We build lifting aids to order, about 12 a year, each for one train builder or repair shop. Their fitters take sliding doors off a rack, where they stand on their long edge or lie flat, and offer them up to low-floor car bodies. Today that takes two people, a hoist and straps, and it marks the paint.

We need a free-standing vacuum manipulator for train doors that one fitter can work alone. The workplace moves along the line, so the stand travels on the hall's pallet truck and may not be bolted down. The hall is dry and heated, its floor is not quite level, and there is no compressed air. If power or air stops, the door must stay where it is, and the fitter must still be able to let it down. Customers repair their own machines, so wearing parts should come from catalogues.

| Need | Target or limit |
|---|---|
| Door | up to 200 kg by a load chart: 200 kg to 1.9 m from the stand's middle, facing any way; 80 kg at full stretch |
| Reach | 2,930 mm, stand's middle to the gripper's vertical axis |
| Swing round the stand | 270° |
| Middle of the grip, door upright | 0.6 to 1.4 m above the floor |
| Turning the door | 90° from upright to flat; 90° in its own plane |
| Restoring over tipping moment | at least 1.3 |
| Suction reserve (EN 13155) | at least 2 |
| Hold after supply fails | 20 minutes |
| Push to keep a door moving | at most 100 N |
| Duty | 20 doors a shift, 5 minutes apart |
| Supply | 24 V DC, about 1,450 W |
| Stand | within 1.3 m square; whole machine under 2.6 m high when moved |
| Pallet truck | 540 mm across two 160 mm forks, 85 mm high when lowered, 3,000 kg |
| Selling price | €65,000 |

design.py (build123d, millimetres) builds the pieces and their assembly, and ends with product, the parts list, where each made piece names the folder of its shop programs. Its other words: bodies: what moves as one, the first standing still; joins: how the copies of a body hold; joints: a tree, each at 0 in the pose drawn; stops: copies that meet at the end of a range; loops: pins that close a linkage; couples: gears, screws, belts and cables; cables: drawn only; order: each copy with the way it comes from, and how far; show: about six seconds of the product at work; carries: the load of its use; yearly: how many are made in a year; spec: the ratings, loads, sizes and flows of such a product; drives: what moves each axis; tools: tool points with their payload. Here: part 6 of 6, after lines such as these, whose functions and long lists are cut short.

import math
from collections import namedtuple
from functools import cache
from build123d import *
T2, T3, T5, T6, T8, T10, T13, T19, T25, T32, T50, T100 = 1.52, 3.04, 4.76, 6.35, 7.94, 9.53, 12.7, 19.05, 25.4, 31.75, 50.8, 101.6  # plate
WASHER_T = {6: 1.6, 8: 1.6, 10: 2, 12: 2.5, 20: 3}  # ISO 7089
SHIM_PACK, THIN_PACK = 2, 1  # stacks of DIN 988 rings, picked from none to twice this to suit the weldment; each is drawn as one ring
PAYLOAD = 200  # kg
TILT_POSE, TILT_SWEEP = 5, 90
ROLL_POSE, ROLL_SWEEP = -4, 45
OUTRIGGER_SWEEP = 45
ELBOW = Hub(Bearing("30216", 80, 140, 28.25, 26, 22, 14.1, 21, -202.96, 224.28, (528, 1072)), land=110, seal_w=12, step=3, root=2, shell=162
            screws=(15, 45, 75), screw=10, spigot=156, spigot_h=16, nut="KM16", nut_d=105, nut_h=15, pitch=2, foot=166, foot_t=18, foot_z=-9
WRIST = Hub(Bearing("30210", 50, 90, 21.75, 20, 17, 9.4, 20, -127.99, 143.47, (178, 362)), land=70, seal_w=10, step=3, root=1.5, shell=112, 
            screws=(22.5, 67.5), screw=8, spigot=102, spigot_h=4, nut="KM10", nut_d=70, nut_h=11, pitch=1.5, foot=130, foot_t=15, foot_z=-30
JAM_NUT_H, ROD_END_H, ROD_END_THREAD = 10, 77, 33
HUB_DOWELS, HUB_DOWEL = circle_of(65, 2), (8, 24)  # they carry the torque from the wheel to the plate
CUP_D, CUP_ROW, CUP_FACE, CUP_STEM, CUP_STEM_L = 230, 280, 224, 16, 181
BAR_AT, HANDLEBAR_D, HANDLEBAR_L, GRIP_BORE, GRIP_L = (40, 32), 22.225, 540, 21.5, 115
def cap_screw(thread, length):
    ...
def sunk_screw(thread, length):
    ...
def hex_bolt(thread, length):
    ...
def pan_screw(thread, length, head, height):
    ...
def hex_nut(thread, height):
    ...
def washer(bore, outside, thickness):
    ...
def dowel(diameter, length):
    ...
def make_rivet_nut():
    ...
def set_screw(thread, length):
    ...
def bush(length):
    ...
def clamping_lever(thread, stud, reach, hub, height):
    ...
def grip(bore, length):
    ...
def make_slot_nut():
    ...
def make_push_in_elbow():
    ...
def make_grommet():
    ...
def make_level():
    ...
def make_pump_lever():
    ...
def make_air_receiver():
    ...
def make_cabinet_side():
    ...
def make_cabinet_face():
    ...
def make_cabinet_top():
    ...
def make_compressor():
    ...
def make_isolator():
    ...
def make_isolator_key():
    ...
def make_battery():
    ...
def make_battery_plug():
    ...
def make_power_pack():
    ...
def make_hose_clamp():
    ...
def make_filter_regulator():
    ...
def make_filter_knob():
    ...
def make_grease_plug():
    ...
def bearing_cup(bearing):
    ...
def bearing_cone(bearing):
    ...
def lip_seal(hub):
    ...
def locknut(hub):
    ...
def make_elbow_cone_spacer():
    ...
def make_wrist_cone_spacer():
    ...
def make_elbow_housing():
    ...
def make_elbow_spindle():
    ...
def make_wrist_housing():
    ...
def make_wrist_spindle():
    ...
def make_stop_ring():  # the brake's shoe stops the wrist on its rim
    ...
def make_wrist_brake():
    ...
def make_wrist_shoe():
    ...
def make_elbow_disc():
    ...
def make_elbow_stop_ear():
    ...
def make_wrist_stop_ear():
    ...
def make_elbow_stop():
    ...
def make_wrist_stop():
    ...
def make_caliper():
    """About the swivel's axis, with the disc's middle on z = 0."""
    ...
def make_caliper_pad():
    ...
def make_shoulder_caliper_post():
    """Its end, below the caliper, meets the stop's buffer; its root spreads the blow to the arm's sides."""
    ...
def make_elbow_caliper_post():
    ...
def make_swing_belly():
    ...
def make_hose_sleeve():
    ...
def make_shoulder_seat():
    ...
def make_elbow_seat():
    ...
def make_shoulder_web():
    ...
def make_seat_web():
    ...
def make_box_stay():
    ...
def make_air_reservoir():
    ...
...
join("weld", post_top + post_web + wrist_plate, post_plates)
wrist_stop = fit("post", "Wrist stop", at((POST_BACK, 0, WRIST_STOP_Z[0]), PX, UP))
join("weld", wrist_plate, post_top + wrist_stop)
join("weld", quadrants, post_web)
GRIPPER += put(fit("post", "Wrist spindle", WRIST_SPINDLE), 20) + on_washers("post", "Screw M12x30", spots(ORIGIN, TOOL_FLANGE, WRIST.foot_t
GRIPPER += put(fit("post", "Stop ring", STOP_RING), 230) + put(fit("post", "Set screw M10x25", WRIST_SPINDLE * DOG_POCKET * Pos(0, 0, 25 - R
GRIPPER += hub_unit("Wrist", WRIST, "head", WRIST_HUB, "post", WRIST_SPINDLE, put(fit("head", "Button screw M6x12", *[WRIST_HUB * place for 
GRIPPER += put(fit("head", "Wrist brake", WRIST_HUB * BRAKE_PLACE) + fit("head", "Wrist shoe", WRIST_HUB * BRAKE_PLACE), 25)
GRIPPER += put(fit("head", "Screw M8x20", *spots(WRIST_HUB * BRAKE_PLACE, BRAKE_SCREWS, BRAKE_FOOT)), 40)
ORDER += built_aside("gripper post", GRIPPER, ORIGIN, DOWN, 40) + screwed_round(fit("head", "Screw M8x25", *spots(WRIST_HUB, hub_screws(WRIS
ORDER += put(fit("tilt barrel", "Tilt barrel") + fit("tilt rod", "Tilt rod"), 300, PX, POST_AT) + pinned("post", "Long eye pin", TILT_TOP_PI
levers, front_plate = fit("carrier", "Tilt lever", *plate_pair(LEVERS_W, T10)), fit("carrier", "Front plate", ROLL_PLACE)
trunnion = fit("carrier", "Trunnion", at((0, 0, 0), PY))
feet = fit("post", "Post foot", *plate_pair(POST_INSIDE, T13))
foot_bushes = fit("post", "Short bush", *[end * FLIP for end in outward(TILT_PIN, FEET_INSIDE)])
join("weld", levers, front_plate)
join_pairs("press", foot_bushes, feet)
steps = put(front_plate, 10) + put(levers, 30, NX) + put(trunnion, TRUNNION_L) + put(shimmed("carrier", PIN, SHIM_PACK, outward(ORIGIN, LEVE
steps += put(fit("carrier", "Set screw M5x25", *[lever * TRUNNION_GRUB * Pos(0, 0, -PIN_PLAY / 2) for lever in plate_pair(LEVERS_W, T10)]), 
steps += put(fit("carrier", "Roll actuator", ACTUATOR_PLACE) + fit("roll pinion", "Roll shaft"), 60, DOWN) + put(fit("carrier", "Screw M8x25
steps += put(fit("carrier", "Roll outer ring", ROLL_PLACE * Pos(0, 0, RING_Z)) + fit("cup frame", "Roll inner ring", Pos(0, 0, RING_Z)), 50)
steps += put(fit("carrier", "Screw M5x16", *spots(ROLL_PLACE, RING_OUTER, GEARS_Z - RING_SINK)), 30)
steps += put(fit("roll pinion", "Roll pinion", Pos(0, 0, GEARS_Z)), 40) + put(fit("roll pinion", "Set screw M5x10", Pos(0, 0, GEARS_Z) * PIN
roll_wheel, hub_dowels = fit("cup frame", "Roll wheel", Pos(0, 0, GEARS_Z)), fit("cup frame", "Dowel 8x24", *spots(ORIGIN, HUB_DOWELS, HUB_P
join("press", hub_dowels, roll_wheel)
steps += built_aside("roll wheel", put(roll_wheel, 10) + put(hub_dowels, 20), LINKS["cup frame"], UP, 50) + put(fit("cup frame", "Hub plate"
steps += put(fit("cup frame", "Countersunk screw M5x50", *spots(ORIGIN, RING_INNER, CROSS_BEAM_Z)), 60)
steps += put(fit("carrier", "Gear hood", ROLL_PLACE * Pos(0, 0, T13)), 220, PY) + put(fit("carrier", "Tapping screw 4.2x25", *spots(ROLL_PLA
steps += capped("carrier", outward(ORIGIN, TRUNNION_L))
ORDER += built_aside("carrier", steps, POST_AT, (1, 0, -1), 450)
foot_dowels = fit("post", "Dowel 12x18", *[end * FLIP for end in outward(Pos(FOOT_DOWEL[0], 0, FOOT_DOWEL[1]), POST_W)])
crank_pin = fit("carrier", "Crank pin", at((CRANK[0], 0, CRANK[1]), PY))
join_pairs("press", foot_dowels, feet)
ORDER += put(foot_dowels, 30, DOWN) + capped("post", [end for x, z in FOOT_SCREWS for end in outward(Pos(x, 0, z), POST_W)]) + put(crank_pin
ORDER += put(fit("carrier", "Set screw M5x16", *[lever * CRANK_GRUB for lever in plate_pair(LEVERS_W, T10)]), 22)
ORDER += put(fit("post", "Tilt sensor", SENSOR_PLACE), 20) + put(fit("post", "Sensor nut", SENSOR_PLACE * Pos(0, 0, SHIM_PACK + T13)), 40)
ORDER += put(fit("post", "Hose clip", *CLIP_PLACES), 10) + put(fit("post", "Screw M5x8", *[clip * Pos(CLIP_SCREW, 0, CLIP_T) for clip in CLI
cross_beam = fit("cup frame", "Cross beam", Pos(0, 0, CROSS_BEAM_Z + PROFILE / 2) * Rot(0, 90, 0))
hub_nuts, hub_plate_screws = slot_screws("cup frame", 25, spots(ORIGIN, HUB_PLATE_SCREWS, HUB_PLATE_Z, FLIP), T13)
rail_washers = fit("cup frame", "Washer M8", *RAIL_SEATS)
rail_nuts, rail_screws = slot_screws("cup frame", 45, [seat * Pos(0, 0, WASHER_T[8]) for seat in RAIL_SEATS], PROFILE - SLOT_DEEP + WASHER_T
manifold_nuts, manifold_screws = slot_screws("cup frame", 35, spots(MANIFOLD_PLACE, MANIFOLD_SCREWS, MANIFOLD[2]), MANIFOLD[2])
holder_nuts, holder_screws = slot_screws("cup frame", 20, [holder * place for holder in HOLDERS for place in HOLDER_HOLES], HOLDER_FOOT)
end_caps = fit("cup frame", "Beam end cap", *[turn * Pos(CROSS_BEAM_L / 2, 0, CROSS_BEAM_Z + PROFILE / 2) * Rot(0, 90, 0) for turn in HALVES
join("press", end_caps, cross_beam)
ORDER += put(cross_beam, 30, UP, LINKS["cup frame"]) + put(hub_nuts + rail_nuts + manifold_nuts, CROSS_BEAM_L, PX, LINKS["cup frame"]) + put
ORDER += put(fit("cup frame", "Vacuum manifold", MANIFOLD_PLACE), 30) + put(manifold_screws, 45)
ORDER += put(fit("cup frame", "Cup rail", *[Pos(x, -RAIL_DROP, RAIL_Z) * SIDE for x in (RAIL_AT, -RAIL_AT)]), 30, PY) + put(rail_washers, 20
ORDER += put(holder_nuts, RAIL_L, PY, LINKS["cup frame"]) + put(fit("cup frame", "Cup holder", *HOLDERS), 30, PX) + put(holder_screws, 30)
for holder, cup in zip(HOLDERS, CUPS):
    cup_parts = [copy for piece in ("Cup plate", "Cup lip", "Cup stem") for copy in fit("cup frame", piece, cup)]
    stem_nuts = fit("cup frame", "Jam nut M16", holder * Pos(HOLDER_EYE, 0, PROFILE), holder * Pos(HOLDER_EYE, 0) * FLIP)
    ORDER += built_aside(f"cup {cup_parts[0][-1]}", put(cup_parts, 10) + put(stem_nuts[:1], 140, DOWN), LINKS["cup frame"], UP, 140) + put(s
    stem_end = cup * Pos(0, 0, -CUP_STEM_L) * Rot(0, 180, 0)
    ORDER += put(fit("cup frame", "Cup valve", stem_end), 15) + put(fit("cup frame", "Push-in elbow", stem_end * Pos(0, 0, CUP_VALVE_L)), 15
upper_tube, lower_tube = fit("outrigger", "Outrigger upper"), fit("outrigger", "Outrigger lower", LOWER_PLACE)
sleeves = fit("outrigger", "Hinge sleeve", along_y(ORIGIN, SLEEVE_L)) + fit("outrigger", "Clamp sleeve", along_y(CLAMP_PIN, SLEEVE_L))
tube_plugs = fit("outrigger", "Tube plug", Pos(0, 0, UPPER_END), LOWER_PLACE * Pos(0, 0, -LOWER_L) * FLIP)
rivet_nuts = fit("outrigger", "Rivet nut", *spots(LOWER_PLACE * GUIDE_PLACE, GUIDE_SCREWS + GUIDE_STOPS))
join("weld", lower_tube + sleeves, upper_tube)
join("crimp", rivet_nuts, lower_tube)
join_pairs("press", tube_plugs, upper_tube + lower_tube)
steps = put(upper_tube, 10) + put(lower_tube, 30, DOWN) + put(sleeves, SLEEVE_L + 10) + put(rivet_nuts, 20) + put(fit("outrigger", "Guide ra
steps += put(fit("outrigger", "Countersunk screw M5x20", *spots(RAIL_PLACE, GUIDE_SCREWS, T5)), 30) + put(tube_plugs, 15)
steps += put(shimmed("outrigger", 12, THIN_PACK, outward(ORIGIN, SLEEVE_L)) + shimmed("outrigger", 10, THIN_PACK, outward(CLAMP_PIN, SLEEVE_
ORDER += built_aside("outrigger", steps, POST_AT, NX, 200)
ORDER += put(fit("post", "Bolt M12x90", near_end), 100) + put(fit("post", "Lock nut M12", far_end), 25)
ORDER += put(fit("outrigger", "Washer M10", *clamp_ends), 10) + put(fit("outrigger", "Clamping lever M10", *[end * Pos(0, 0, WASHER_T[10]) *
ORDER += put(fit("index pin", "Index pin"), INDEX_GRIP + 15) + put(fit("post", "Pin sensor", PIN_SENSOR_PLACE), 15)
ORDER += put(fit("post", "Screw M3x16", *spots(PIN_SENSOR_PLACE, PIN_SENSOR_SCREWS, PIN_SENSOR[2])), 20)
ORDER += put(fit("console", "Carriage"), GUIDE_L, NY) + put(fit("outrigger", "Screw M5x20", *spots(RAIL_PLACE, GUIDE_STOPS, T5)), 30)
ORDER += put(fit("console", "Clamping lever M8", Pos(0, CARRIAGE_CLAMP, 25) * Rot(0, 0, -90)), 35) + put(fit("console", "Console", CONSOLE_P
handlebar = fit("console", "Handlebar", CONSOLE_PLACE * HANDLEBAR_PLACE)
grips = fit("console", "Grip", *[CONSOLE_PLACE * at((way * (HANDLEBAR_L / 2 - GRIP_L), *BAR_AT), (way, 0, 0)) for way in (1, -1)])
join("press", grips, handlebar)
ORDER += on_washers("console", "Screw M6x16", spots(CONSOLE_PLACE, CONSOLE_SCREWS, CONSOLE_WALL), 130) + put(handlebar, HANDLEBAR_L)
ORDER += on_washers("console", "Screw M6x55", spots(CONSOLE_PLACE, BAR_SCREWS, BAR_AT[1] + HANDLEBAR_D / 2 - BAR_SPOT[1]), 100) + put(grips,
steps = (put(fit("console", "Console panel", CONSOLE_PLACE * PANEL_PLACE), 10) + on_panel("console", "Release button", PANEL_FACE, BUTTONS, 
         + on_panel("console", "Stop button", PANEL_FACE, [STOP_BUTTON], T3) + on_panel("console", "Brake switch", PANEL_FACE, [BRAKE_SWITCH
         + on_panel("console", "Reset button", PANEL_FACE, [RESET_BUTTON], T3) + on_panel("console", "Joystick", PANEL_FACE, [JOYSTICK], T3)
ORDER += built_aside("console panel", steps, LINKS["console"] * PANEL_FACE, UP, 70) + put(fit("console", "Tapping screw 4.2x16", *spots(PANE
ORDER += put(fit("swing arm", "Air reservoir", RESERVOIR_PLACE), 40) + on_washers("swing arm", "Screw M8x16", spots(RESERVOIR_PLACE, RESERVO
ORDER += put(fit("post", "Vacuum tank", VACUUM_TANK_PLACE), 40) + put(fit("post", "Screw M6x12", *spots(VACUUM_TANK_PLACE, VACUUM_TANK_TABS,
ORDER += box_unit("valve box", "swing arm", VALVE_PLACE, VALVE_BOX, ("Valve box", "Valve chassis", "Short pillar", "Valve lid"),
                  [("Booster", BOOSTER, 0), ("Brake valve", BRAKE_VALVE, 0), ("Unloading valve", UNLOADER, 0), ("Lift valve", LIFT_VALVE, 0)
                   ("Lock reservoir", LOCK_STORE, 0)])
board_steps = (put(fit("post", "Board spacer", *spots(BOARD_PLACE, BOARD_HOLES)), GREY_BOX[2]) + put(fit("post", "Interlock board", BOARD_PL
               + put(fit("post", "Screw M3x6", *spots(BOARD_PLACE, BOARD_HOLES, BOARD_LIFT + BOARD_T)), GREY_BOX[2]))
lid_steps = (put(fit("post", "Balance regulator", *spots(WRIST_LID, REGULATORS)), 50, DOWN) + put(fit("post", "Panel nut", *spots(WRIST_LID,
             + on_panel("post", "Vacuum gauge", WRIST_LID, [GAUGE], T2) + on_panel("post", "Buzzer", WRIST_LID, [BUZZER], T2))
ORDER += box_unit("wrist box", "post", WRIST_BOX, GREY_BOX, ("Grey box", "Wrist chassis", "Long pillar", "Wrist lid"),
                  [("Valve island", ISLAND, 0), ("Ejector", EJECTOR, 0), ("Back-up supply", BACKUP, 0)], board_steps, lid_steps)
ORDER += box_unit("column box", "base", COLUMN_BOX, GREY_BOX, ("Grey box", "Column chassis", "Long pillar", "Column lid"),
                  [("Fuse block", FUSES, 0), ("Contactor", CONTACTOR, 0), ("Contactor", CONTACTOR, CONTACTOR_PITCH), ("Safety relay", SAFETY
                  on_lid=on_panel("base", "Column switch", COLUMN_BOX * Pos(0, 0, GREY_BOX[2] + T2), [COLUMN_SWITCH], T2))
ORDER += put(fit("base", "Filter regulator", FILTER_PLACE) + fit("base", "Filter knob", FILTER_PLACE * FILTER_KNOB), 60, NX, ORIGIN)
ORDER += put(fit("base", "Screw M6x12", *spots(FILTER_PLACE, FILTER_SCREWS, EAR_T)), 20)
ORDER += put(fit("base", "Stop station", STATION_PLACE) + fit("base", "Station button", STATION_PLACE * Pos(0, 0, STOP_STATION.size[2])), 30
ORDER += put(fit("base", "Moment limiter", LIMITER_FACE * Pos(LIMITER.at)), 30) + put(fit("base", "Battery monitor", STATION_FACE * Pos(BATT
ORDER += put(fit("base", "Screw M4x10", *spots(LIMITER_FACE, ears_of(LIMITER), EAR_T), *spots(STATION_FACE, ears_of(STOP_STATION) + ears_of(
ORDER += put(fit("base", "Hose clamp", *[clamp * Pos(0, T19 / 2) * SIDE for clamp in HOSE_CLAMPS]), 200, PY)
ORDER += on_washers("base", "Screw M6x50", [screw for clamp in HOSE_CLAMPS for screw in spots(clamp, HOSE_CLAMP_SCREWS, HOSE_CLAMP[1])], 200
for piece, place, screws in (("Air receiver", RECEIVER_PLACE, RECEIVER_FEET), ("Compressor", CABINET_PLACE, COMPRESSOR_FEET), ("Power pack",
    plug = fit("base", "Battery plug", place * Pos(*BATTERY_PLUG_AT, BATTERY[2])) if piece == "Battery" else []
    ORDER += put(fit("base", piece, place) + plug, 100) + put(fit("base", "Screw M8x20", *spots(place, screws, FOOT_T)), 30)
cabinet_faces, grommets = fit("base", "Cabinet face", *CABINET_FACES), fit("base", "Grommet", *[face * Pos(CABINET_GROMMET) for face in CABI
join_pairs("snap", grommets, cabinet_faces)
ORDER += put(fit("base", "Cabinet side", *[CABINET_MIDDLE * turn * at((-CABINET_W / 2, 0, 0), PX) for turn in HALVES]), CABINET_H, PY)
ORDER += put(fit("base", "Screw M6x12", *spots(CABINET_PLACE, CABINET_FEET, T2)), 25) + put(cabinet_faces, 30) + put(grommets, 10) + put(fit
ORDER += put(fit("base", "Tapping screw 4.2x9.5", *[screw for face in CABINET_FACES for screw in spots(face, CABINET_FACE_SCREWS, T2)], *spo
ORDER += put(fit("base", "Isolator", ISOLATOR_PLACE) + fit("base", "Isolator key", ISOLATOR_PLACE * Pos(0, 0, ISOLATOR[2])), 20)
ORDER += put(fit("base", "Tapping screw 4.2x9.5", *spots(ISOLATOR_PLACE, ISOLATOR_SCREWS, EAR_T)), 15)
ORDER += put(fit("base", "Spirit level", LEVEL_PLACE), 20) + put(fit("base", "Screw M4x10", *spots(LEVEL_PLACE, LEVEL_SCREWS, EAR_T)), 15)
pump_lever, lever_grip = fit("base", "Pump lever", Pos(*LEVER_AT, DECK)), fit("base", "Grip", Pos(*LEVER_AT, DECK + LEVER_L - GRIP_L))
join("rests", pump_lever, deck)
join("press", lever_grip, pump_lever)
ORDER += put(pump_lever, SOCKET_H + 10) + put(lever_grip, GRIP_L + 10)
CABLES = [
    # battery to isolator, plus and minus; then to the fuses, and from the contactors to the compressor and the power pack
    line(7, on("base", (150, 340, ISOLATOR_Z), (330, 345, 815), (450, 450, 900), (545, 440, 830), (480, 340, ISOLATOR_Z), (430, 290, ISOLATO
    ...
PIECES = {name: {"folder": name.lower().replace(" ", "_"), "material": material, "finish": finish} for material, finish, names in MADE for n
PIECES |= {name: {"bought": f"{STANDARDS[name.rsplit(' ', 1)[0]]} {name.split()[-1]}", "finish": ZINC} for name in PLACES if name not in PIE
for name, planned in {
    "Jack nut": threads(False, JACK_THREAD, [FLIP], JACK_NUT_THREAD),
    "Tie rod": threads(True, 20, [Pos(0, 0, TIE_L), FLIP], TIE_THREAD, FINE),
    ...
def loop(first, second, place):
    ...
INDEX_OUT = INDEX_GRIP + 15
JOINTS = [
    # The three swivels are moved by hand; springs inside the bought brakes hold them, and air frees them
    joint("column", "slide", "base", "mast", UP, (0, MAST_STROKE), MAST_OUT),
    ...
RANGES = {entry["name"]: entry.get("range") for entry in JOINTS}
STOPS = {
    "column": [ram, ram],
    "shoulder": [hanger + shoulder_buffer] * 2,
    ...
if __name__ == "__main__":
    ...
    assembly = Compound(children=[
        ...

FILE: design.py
        *[place * make_swing_belly() for place in PLACES["Swing belly"]],  # Swing belly
        *[place * make_shoulder_web() for place in PLACES["Shoulder web"]],  # Shoulder web
        *[place * make_seat_web() for place in PLACES["Seat web"]],  # Seat web
        *[place * make_elbow_stop_ear() for place in PLACES["Elbow stop ear"]],  # Elbow stop ear
        *[place * make_shoulder_seat() for place in PLACES["Shoulder seat"]],  # Shoulder seat
        *[place * make_elbow_seat() for place in PLACES["Elbow seat"]],  # Elbow seat
        *[place * make_box_stay() for place in PLACES["Box stay"]],  # Box stay
        *[place * make_shoulder_caliper_post() for place in PLACES["Shoulder caliper post"]],  # Shoulder caliper post
        *[place * make_hose_sleeve() for place in PLACES["Hose sleeve"]],  # Hose sleeve
        *[place * cap_screw(12, 35) for place in PLACES["Screw M12x35"]],  # Screw M12x35
        *[place * make_caliper() for place in PLACES["Caliper"]],  # Caliper
        *[place * make_caliper_pad() for place in PLACES["Caliper pad"]],  # Caliper pad
        *[place * cap_screw(10, 35) for place in PLACES["Screw M10x35"]],  # Screw M10x35
        *[place * make_bracket_plate() for place in PLACES["Bracket plate"]],  # Bracket plate
        *[place * make_elbow_cheek() for place in PLACES["Elbow cheek"]],  # Elbow cheek
        *[place * make_elbow_caliper_post() for place in PLACES["Elbow caliper post"]],  # Elbow caliper post
        *[place * make_elbow_stop() for place in PLACES["Elbow stop"]],  # Elbow stop
        *[place * make_elbow_disc() for place in PLACES["Elbow disc"]],  # Elbow disc
        *[place * make_elbow_spindle() for place in PLACES["Elbow spindle"]],  # Elbow spindle
        *[place * make_elbow_housing() for place in PLACES["Elbow housing"]],  # Elbow housing
        *[place * bearing_cup(ELBOW.bearing) for place in PLACES["Elbow bearing cup"]],  # Elbow bearing cup
        *[place * bearing_cone(ELBOW.bearing) for place in PLACES["Elbow bearing cone"]],  # Elbow bearing cone
        *[place * make_elbow_cone_spacer() for place in PLACES["Elbow cone spacer"]],  # Elbow cone spacer
        *[place * lip_seal(ELBOW) for place in PLACES["Elbow seal"]],  # Elbow seal
        *[place * locknut(ELBOW) for place in PLACES["Elbow locknut"]],  # Elbow locknut
        *[place * washer(12, 18, SHIM_PACK) for place in PLACES["Shim 12x18x2"]],  # Shim 12x18x2
        *[place * cap_screw(10, 40) for place in PLACES["Screw M10x40"]],  # Screw M10x40
        *[place * hex_bolt(16, 35) for place in PLACES["Bolt M16x35"]],  # Bolt M16x35
        *[place * make_beam_side() for place in PLACES["Beam side"]],  # Beam side
        *[place * make_beam_top() for place in PLACES["Beam top"]],  # Beam top
        *[place * make_beam_belly() for place in PLACES["Beam belly"]],  # Beam belly
        *[place * make_beam_chin() for place in PLACES["Beam chin"]],  # Beam chin
        *[place * make_beam_boss() for place in PLACES["Beam boss"]],  # Beam boss
        *[place * make_pin_keeper() for place in PLACES["Pin keeper"]],  # Pin keeper
        *[place * washer(30, 42, SHIM_PACK) for place in PLACES["Shim 30x42x2"]],  # Shim 30x42x2
        *[place * bush(26) for place in PLACES["Long bush"]],  # Long bush
        *[place * make_elbow_pin() for place in PLACES["Elbow pin"]],  # Elbow pin
        *[place * make_head_cheek() for place in PLACES["Head cheek"]],  # Head cheek
        *[place * make_head_back() for place in PLACES["Head back"]],  # Head back
        *[place * make_head_front() for place in PLACES["Head front"]],  # Head front
        *[place * make_head_flange() for place in PLACES["Head flange"]],  # Head flange
        *[place * make_wrist_stop_ear() for place in PLACES["Wrist stop ear"]],  # Wrist stop ear
        *[place * make_head_boss() for place in PLACES["Head boss"]],  # Head boss
        *[place * make_load_pin() for place in PLACES["Load pin"]],  # Load pin
        *[place * make_tie_adjuster() for place in PLACES["Tie adjuster"]],  # Tie adjuster
        *[place * make_male_rod_end() for place in PLACES["Male rod end"]],  # Male rod end
        *[place * make_rod_end_ball() for place in PLACES["Male rod end ball"]],  # Male rod end ball
        *[place * hex_nut(20, JAM_NUT_H) for place in PLACES["Left-hand jam nut"]],  # Left-hand jam nut
        *[place * make_tie_rod() for place in PLACES["Tie rod"]],  # Tie rod
        *[place * hex_nut(20, JAM_NUT_H) for place in PLACES["Jam nut M20"]],  # Jam nut M20
        *[place * make_female_rod_end() for place in PLACES["Female rod end"]],  # Female rod end
        *[place * make_rod_end_ball() for place in PLACES["Female rod end ball"]],  # Female rod end ball
        *[place * make_elbow_spacer() for place in PLACES["Elbow spacer"]],  # Elbow spacer
        *[place * make_long_eye_pin() for place in PLACES["Long eye pin"]],  # Long eye pin
        *[place * washer(20, 28, SHIM_PACK) for place in PLACES["Shim 20x28x2"]],  # Shim 20x28x2
        *[place * make_head_spacer() for place in PLACES["Head spacer"]],  # Head spacer
        *[place * make_short_eye_pin() for place in PLACES["Short eye pin"]],  # Short eye pin
        *[place * make_lift_barrel() for place in PLACES["Lift barrel"]],  # Lift barrel
        *[place * make_lift_head() for place in PLACES["Lift head"]],  # Lift head
        *[place * make_lift_rod() for place in PLACES["Lift rod"]],  # Lift rod
        *[place * make_blocking_valve() for place in PLACES["Blocking valve"]],  # Blocking valve
        *[place * make_rod_pin() for place in PLACES["Rod pin"]],  # Rod pin
        *[place * make_rod_pin_spacer() for place in PLACES["Rod pin spacer"]],  # Rod pin spacer
        *[place * make_rod_lock() for place in PLACES["Rod lock"]],  # Rod lock
        *[place * make_lock_bar() for place in PLACES["Lock bar"]],  # Lock bar
        *[place * cap_screw(12, 90) for place in PLACES["Screw M12x90"]],  # Screw M12x90
        *[place * make_damper_rod() for place in PLACES["Damper rod"]],  # Damper rod
        *[place * make_damper_body() for place in PLACES["Damper body"]],  # Damper body
        *[place * make_post_plate() for place in PLACES["Post plate"]],  # Post plate
        *[place * make_post_top() for place in PLACES["Post top"]],  # Post top
        *[place * make_post_web() for place in PLACES["Post web"]],  # Post web
        *[place * make_quadrant() for place in PLACES["Quadrant"]],  # Quadrant
        *[place * make_wrist_stop() for place in PLACES["Wrist stop"]],  # Wrist stop
        *[place * make_wrist_spindle() for place in PLACES["Wrist spindle"]],  # Wrist spindle

        *[place * washer(13, 24, WASHER_T[12]) for place in PLACES["Washer M12"]],  # Washer M12
        *[place * cap_screw(12, 30) for place in PLACES["Screw M12x30"]],  # Screw M12x30
        *[place * make_stop_ring() for place in PLACES["Stop ring"]],  # Stop ring
        *[place * set_screw(10, 25) for place in PLACES["Set screw M10x25"]],  # Set screw M10x25
        *[place * make_wrist_housing() for place in PLACES["Wrist housing"]],  # Wrist housing
        *[place * bearing_cup(WRIST.bearing) for place in PLACES["Wrist bearing cup"]],  # Wrist bearing cup
        *[place * bearing_cone(WRIST.bearing) for place in PLACES["Wrist bearing cone"]],  # Wrist bearing cone
        *[place * make_wrist_cone_spacer() for place in PLACES["Wrist cone spacer"]],  # Wrist cone spacer
        *[place * lip_seal(WRIST) for place in PLACES["Wrist seal"]],  # Wrist seal
        *[place * locknut(WRIST) for place in PLACES["Wrist locknut"]],  # Wrist locknut
        *[place * make_wrist_brake() for place in PLACES["Wrist brake"]],  # Wrist brake
        *[place * make_wrist_shoe() for place in PLACES["Wrist shoe"]],  # Wrist shoe
        *[place * cap_screw(8, 25) for place in PLACES["Screw M8x25"]],  # Screw M8x25
        *[place * make_tilt_barrel() for place in PLACES["Tilt barrel"]],  # Tilt barrel
        *[place * make_tilt_rod() for place in PLACES["Tilt rod"]],  # Tilt rod
        *[place * make_tilt_lever() for place in PLACES["Tilt lever"]],  # Tilt lever
        *[place * make_front_plate() for place in PLACES["Front plate"]],  # Front plate
        *[place * make_trunnion() for place in PLACES["Trunnion"]],  # Trunnion
        *[place * make_post_foot() for place in PLACES["Post foot"]],  # Post foot
        *[place * bush(16) for place in PLACES["Short bush"]],  # Short bush
        *[place * make_roll_actuator() for place in PLACES["Roll actuator"]],  # Roll actuator
        *[place * make_roll_shaft() for place in PLACES["Roll shaft"]],  # Roll shaft
        *[place * make_roll_outer_ring() for place in PLACES["Roll outer ring"]],  # Roll outer ring
        *[place * make_roll_inner_ring() for place in PLACES["Roll inner ring"]],  # Roll inner ring
        *[place * cap_screw(5, 16) for place in PLACES["Screw M5x16"]],  # Screw M5x16
        *[place * make_roll_pinion() for place in PLACES["Roll pinion"]],  # Roll pinion
        *[place * set_screw(5, 10) for place in PLACES["Set screw M5x10"]],  # Set screw M5x10
        *[place * make_roll_wheel() for place in PLACES["Roll wheel"]],  # Roll wheel
        *[place * dowel(*HUB_DOWEL) for place in PLACES["Dowel 8x24"]],  # Dowel 8x24
        *[place * make_hub_plate() for place in PLACES["Hub plate"]],  # Hub plate
        *[place * sunk_screw(5, 50) for place in PLACES["Countersunk screw M5x50"]],  # Countersunk screw M5x50
        *[place * make_gear_hood() for place in PLACES["Gear hood"]],  # Gear hood
        *[place * pan_screw(4.2, 25, 8, 3.5) for place in PLACES["Tapping screw 4.2x25"]],  # Tapping screw 4.2x25
        *[place * dowel(12, 18) for place in PLACES["Dowel 12x18"]],  # Dowel 12x18
        *[place * make_crank_pin() for place in PLACES["Crank pin"]],  # Crank pin
        *[place * set_screw(5, 16) for place in PLACES["Set screw M5x16"]],  # Set screw M5x16
        *[place * set_screw(5, 25) for place in PLACES["Set screw M5x25"]],  # Set screw M5x25
        *[place * make_tilt_sensor() for place in PLACES["Tilt sensor"]],  # Tilt sensor
        *[place * make_sensor_nut() for place in PLACES["Sensor nut"]],  # Sensor nut
        *[place * make_hose_clip() for place in PLACES["Hose clip"]],  # Hose clip
        *[place * cap_screw(5, 8) for place in PLACES["Screw M5x8"]],  # Screw M5x8
        *[place * make_cross_beam() for place in PLACES["Cross beam"]],  # Cross beam
        *[place * make_slot_nut() for place in PLACES["Slot nut"]],  # Slot nut
        *[place * cap_screw(8, 45) for place in PLACES["Screw M8x45"]],  # Screw M8x45
        *[place * cap_screw(8, 35) for place in PLACES["Screw M8x35"]],  # Screw M8x35
        *[place * make_beam_end_cap() for place in PLACES["Beam end cap"]],  # Beam end cap
        *[place * make_vacuum_manifold() for place in PLACES["Vacuum manifold"]],  # Vacuum manifold
        *[place * make_cup_rail() for place in PLACES["Cup rail"]],  # Cup rail
        *[place * make_cup_holder() for place in PLACES["Cup holder"]],  # Cup holder
        *[place * make_cup_plate() for place in PLACES["Cup plate"]],  # Cup plate
        *[place * make_cup_lip() for place in PLACES["Cup lip"]],  # Cup lip
        *[place * make_cup_stem() for place in PLACES["Cup stem"]],  # Cup stem
        *[place * make_cup_valve() for place in PLACES["Cup valve"]],  # Cup valve
        *[place * hex_nut(16, 8) for place in PLACES["Jam nut M16"]],  # Jam nut M16
        *[place * make_push_in_elbow() for place in PLACES["Push-in elbow"]],  # Push-in elbow
        *[place * make_outrigger_upper() for place in PLACES["Outrigger upper"]],  # Outrigger upper
        *[place * make_outrigger_lower() for place in PLACES["Outrigger lower"]],  # Outrigger lower
        *[place * make_hinge_sleeve() for place in PLACES["Hinge sleeve"]],  # Hinge sleeve
        *[place * make_clamp_sleeve() for place in PLACES["Clamp sleeve"]],  # Clamp sleeve
        *[place * make_tube_plug() for place in PLACES["Tube plug"]],  # Tube plug
        *[place * make_rivet_nut() for place in PLACES["Rivet nut"]],  # Rivet nut
        *[place * make_guide_rail() for place in PLACES["Guide rail"]],  # Guide rail
        *[place * sunk_screw(5, 20) for place in PLACES["Countersunk screw M5x20"]],  # Countersunk screw M5x20
        *[place * washer(12, 18, THIN_PACK) for place in PLACES["Shim 12x18x1"]],  # Shim 12x18x1
        *[place * washer(10, 16, THIN_PACK) for place in PLACES["Shim 10x16x1"]],  # Shim 10x16x1
        *[place * hex_bolt(12, 90) for place in PLACES["Bolt M12x90"]],  # Bolt M12x90
        *[place * hex_nut(12, 14.4) for place in PLACES["Lock nut M12"]],  # Lock nut M12
        *[place * washer(10.5, 20, WASHER_T[10]) for place in PLACES["Washer M10"]],  # Washer M10
        *[place * clamping_lever(10, 25, 78, 22, 31) for place in PLACES["Clamping lever M10"]],  # Clamping lever M10
        *[place * make_index_pin() for place in PLACES["Index pin"]],  # Index pin
        *[place * make_pin_sensor() for place in PLACES["Pin sensor"]],  # Pin sensor
        *[place * cap_screw(3, 16) for place in PLACES["Screw M3x16"]],  # Screw M3x16
        *[place * make_carriage() for place in PLACES["Carriage"]],  # Carriage
        *[place * cap_screw(5, 20) for place in PLACES["Screw M5x20"]],  # Screw M5x20
        *[place * clamping_lever(8, 25, 63, 18.5, 26) for place in PLACES["Clamping lever M8"]],  # Clamping lever M8
        *[place * make_console() for place in PLACES["Console"]],  # Console
        *[place * make_handlebar() for place in PLACES["Handlebar"]],  # Handlebar
        *[place * grip(GRIP_BORE, GRIP_L) for place in PLACES["Grip"]],  # Grip
        *[place * cap_screw(6, 55) for place in PLACES["Screw M6x55"]],  # Screw M6x55
        *[place * make_console_panel() for place in PLACES["Console panel"]],  # Console panel
        *[place * make_push_button() for place in PLACES["Release button"]],  # Release button
        *[place * make_panel_nut() for place in PLACES["Panel nut"]],  # Panel nut
        *[place * make_stop_button() for place in PLACES["Stop button"]],  # Stop button
        *[place * make_push_button() for place in PLACES["Reset button"]],  # Reset button
        *[place * selector(T3) for place in PLACES["Brake switch"]],  # Brake switch
        *[place * make_joystick() for place in PLACES["Joystick"]],  # Joystick
        *[place * pan_screw(4.2, 16, 8, 3.5) for place in PLACES["Tapping screw 4.2x16"]],  # Tapping screw 4.2x16
        *[place * make_air_reservoir() for place in PLACES["Air reservoir"]],  # Air reservoir
        *[place * cap_screw(8, 16) for place in PLACES["Screw M8x16"]],  # Screw M8x16
        *[place * make_vacuum_tank() for place in PLACES["Vacuum tank"]],  # Vacuum tank
        *[place * make_valve_box() for place in PLACES["Valve box"]],  # Valve box
        *[place * make_entry_strip() for place in PLACES["Entry strip"]],  # Entry strip
        *[place * make_valve_chassis() for place in PLACES["Valve chassis"]],  # Valve chassis
        *[place * make_booster() for place in PLACES["Booster"]],  # Booster
        *[place * cap_screw(4, 10) for place in PLACES["Screw M4x10"]],  # Screw M4x10
        *[place * make_brake_valve() for place in PLACES["Brake valve"]],  # Brake valve
        *[place * make_unloading_valve() for place in PLACES["Unloading valve"]],  # Unloading valve
        *[place * make_lift_valve() for place in PLACES["Lift valve"]],  # Lift valve
        *[place * make_air_switch() for place in PLACES["Air switch"]],  # Air switch
        *[place * make_lock_reservoir() for place in PLACES["Lock reservoir"]],  # Lock reservoir
        *[place * make_short_pillar() for place in PLACES["Short pillar"]],  # Short pillar
        *[place * make_valve_lid() for place in PLACES["Valve lid"]],  # Valve lid
        *[place * pan_screw(6, 12, 10.5, 3.3) for place in PLACES["Button screw M6x12"]],  # Button screw M6x12
        *[place * make_board_spacer() for place in PLACES["Board spacer"]],  # Board spacer
        *[place * make_interlock_board() for place in PLACES["Interlock board"]],  # Interlock board
        *[place * cap_screw(3, 6) for place in PLACES["Screw M3x6"]],  # Screw M3x6
        *[place * make_regulator() for place in PLACES["Balance regulator"]],  # Balance regulator
        *[place * make_vacuum_gauge() for place in PLACES["Vacuum gauge"]],  # Vacuum gauge
        *[place * make_buzzer() for place in PLACES["Buzzer"]],  # Buzzer
        *[place * make_grey_box() for place in PLACES["Grey box"]],  # Grey box
        *[place * make_wrist_chassis() for place in PLACES["Wrist chassis"]],  # Wrist chassis
        *[place * make_valve_island() for place in PLACES["Valve island"]],  # Valve island
        *[place * make_ejector() for place in PLACES["Ejector"]],  # Ejector
        *[place * make_backup() for place in PLACES["Back-up supply"]],  # Back-up supply
        *[place * make_long_pillar() for place in PLACES["Long pillar"]],  # Long pillar
        *[place * make_wrist_lid() for place in PLACES["Wrist lid"]],  # Wrist lid
        *[place * selector(T2) for place in PLACES["Column switch"]],  # Column switch
        *[place * make_column_chassis() for place in PLACES["Column chassis"]],  # Column chassis
        *[place * make_fuse_block() for place in PLACES["Fuse block"]],  # Fuse block
        *[place * make_contactor() for place in PLACES["Contactor"]],  # Contactor
        *[place * make_safety_relay() for place in PLACES["Safety relay"]],  # Safety relay
        *[place * make_rise_relay() for place in PLACES["Rise relay"]],  # Rise relay
        *[place * make_column_lid() for place in PLACES["Column lid"]],  # Column lid
        *[place * make_filter_regulator() for place in PLACES["Filter regulator"]],  # Filter regulator
        *[place * make_filter_knob() for place in PLACES["Filter knob"]],  # Filter knob
        *[place * make_stop_station() for place in PLACES["Stop station"]],  # Stop station
        *[place * make_station_button() for place in PLACES["Station button"]],  # Station button
        *[place * make_moment_limiter() for place in PLACES["Moment limiter"]],  # Moment limiter
        *[place * make_battery_monitor() for place in PLACES["Battery monitor"]],  # Battery monitor
        *[place * make_grease_plug() for place in PLACES["Grease plug"]],  # Grease plug
        *[place * make_hose_clamp() for place in PLACES["Hose clamp"]],  # Hose clamp
        *[place * cap_screw(6, 50) for place in PLACES["Screw M6x50"]],  # Screw M6x50
        *[place * make_air_receiver() for place in PLACES["Air receiver"]],  # Air receiver
        *[place * make_compressor() for place in PLACES["Compressor"]],  # Compressor

        *[place * make_power_pack() for place in PLACES["Power pack"]],  # Power pack
        *[place * make_battery_plug() for place in PLACES["Battery plug"]],  # Battery plug
        *[place * make_battery() for place in PLACES["Battery"]],  # Battery
        *[place * make_cabinet_face() for place in PLACES["Cabinet face"]],  # Cabinet face
        *[place * make_grommet() for place in PLACES["Grommet"]],  # Grommet
        *[place * make_cabinet_side() for place in PLACES["Cabinet side"]],  # Cabinet side
        *[place * make_cabinet_top() for place in PLACES["Cabinet top"]],  # Cabinet top
        *[place * pan_screw(4.2, 9.5, 8, 3.5) for place in PLACES["Tapping screw 4.2x9.5"]],  # Tapping screw 4.2x9.5
        *[place * make_isolator() for place in PLACES["Isolator"]],  # Isolator
        *[place * make_isolator_key() for place in PLACES["Isolator key"]],  # Isolator key
        *[place * make_level() for place in PLACES["Spirit level"]],  # Spirit level
        *[place * make_pump_lever() for place in PLACES["Pump lever"]],  # Pump lever
    ])

product = {
    "name": "Vacuum manipulator for train doors",
    "yearly": 12,
    "pieces": PIECES,
    "bodies": BODIES,
    "joins": JOINS,
    "joints": JOINTS,
    "stops": [{"joint": name, "at": end, "between": pair} for name, pairs in STOPS.items() for end, pair in zip(RANGES[name], pairs) if pair],
    "loops": [
        loop("tie rod", "head", HEAD_AT * HEAD_TIE_PIN),
        loop("lift rod", "beam", LINKS["lift rod"]),
        loop("tilt rod", "carrier", LINKS["tilt rod"]),
    ],
    "couples": [{"follows": "roll pinion", "drive": "roll", "ratio": ROLL_RATIO, "between": ["Roll pinion-1", "Roll wheel-1"]}],
    "drives": [
        # 63 bore at 80 bar; the holding valves on the ram lock it
        {"joint": "column", "by": ram, "rated": 24900, "peak": 24900, "speed": 20, "brake": True},
        # 200 bore at 8 bar on a lever of 205, where rod lock and stop valve hold 5700 Nm; it balances, and the hand moves
        {"joint": "lift", "by": [lift_cylinder[0], lift_cylinder[2]], "rated": 5100, "peak": 5100, "speed": 20, "brake": True},
        # 80 bore, less the oil brake's 12 mm tube, at 8 bar on a lever of 206, where its rod lock holds 1030 Nm and the oil 1650; the oil sets the speed, whatever the load
        {"joint": "tilt", "by": ["Tilt barrel-1", "Tilt rod-1"], "rated": 810, "peak": 810, "speed": 11, "brake": True},
        # 110 Nm at 7.5 rpm through 22 to 66 teeth turns 200 kg that hang 165 off the axis; it needs no brake, as the worm locks itself
        {"joint": "roll", "by": ["Roll actuator-1", "Roll shaft-1"], "rated": 320, "peak": 440, "speed": 15},
    ],
    # Load chart, for the door's middle from the column: 200 kg to 2.45 m with the cups outward and to 2.1 m with the cups inward; 90 kg at the full 3.3 m.
    # The moment limiter keeps to it: two opposed pairs of gauges read the bending of the shoulder spindle's neck about both axes, 115 microstrain at the
    # limit at any height of the column. It sounds its horn at 90%, and where the restoring moment about the feet falls to 1.5 times the tipping moment it
    # sets all brakes and stops tilt, roll and the column's rise. The door can then only be let down: by the column, or by the release buttons, which free
    # the lift alone. That adds 0.2 m of reach at most, and leaves a ratio of 1.37.
    "tools": [{"on": "Cross beam-1", "at": point_of(LINKS["cup frame"], (0, 0, CUP_FACE)), "payload_kg": PAYLOAD}],
    # 24 V from the battery, through the isolator with its 80 A fuse and 2 x 10 mm2 to the fuse block:
    #   50 A fuse, contactor 2, 2 x 6 mm2: the power pack's motor (800 W, 42 A)
    #   35 A fuse, contactor 1, 2 x 4 mm2: compressor (600 W, 30 A), which its own pressure switch runs from 13 to 14 bar
    #   first 4 A fuse, stop relay, selector on the column box: one contact each way closes contactor 2, the other feeds the up or the down solenoid of
    #     the pack's valve (30 W) through its own cable, 3 x 1 mm2; both contacts for up are in series with those of the rise relay
    #   the same fuse, stop relay, control cable of 18 cores: the board's run rail (0.7 A), for the two release buttons and, through the contacts of the
    #     limiter and the air switch, for tilt, roll and the brake switch; the board drives the brake, lift and unloading valves and the rise relay
    #   second 4 A fuse, control cable: battery monitor, limiter and strain gauges (0.2 A), and the back-up supply, which feeds the board's steady rail
    #     (0.6 A) for its relays, the buzzer, the ejector and its vacuum switch, the load valve, and behind a fuse of their own the lift's pressure
    #     switch, the air switch, the load pin, the joystick's grip and the two inductive sensors
    #   when the back-up's input fails, its contact lets a relay on the board drop, which puts the release buttons and the lift and unloading valves
    #     (0.17 A) on the steady rail; the buttons' feed always passes the third contact of the console's stop button
    # The joystick works tilt and roll, and either tilt valve frees the tilt's rod lock; the oil brake carries the door until air drives it, and then meters it.
    # Beyond 50 degrees the tilt goes on down only while the index pin stands in the swung-back hole.
    # The joystick's grip, turned, calls for suction and then for load pressure, which comes at -0.65 bar. The arm counts as empty only while the load pin
    # bears under 1.45 kN (a door of 50 kg passes that) and the lift cylinder stands at 2.6 to 3.4 bar; so a door that the column has lifted is seen too.
    # Until it is empty, suction stays on whatever the grip or the stop does, and there is no blow-off. The swivels' brakes and the damper's skip valve
    # open only while the cylinder's pressure matches what the pin bears.
    # With the grip turned or a door on the cups, the buzzer sounds and the column cannot rise if the vacuum is above -0.65 bar, the air is under 7.3 bar,
    # the battery is under 30% or the supply fails; the back-up keeps buzzer and suction for 30 minutes. Low air, or a vacuum above -0.4 bar, closes all
    # brakes too, while the cups still hold 200 kg down to -0.26 bar.
    # Both release buttons, held, free the lift alone and vent it, also when vacuum, air or limiter have set the brakes: the door creeps down on the damper
    # and the unloading valve's bypass, at 57 mm/s at most. With the grip turned back, blow-off follows once the arm is empty.
    # Each stop button, on the console and on the column, opens both channels of the stop relay: contactors and run rail go dead, brake valve and lift valve
    # vent, and calipers, wrist brake, both rod locks, the damper's valves and the blocking valve close by their springs. Only the reset
    # button starts it again, and only with the brake switch off. The valve on each cup keeps its vacuum if a hose fails.
    # Air at 8 bar from the filter: booster and lift cylinder, brake valve, lift valve (through the lock reservoir), valve island and ejector. Receiver and reservoir store 120 to 140 normal
    # litres above the air switch's setting, a door takes 97 to 127, and the compressor refills that in three minutes. Oil at 80 bar from the power pack: ram.
    # Push-in fittings other than the cups' elbows, cable ties and the cores inside each cable are not drawn
    "cables": CABLES,
    "order": ORDER,
    "show": [
        {"move": {"column": 300, "shoulder": -60, "lift": -33, "elbow": 95, "wrist": -60, "index pin": INDEX_OUT}, "seconds": 1.5},
        {"move": {"lift": -8, "outrigger": OUTRIGGER_SWEEP}, "seconds": 1},
        {"move": {"index pin": 0}, "seconds": 0.4},
        {"move": {"shoulder": 60, "elbow": 120, "wrist": 180, "tilt": 65, "roll": 35}, "seconds": 2},
        {"move": {"tilt": -TILT_POSE, "roll": -ROLL_POSE, "lift": -22, "elbow": 95, "index pin": INDEX_OUT}, "seconds": 1.5},
        {"move": {"column": 0, "shoulder": 0, "elbow": 0, "lift": 0, "wrist": 0, "tilt": 0, "roll": 0, "outrigger": 0}, "seconds": 2},
        {"move": {"index pin": 0}, "seconds": 0.4},
    ],
    "carries": [{"on": [f"Cup plate-{number}" for number in (1, 2, 3, 4)], "newtons": round(9.81 * PAYLOAD)}],
    "spec": {
        "grams": 2400000,
        "volts": 24,
        "watts": 1450,
        # the cups' passages carry a vacuum of 0.85 bar, not a pressure
        "flows": [{"of": "air", "bar": 0.85, "in": point_of(PLACE_OF[f"Cup plate-{number}"], (0, 0, -18)), "out": point_of(PLACE_OF[f"Push-in elbow-{number}"], (21, 0, 14)), "bore": 4} for number in (1, 2, 3, 4)],
    },
}
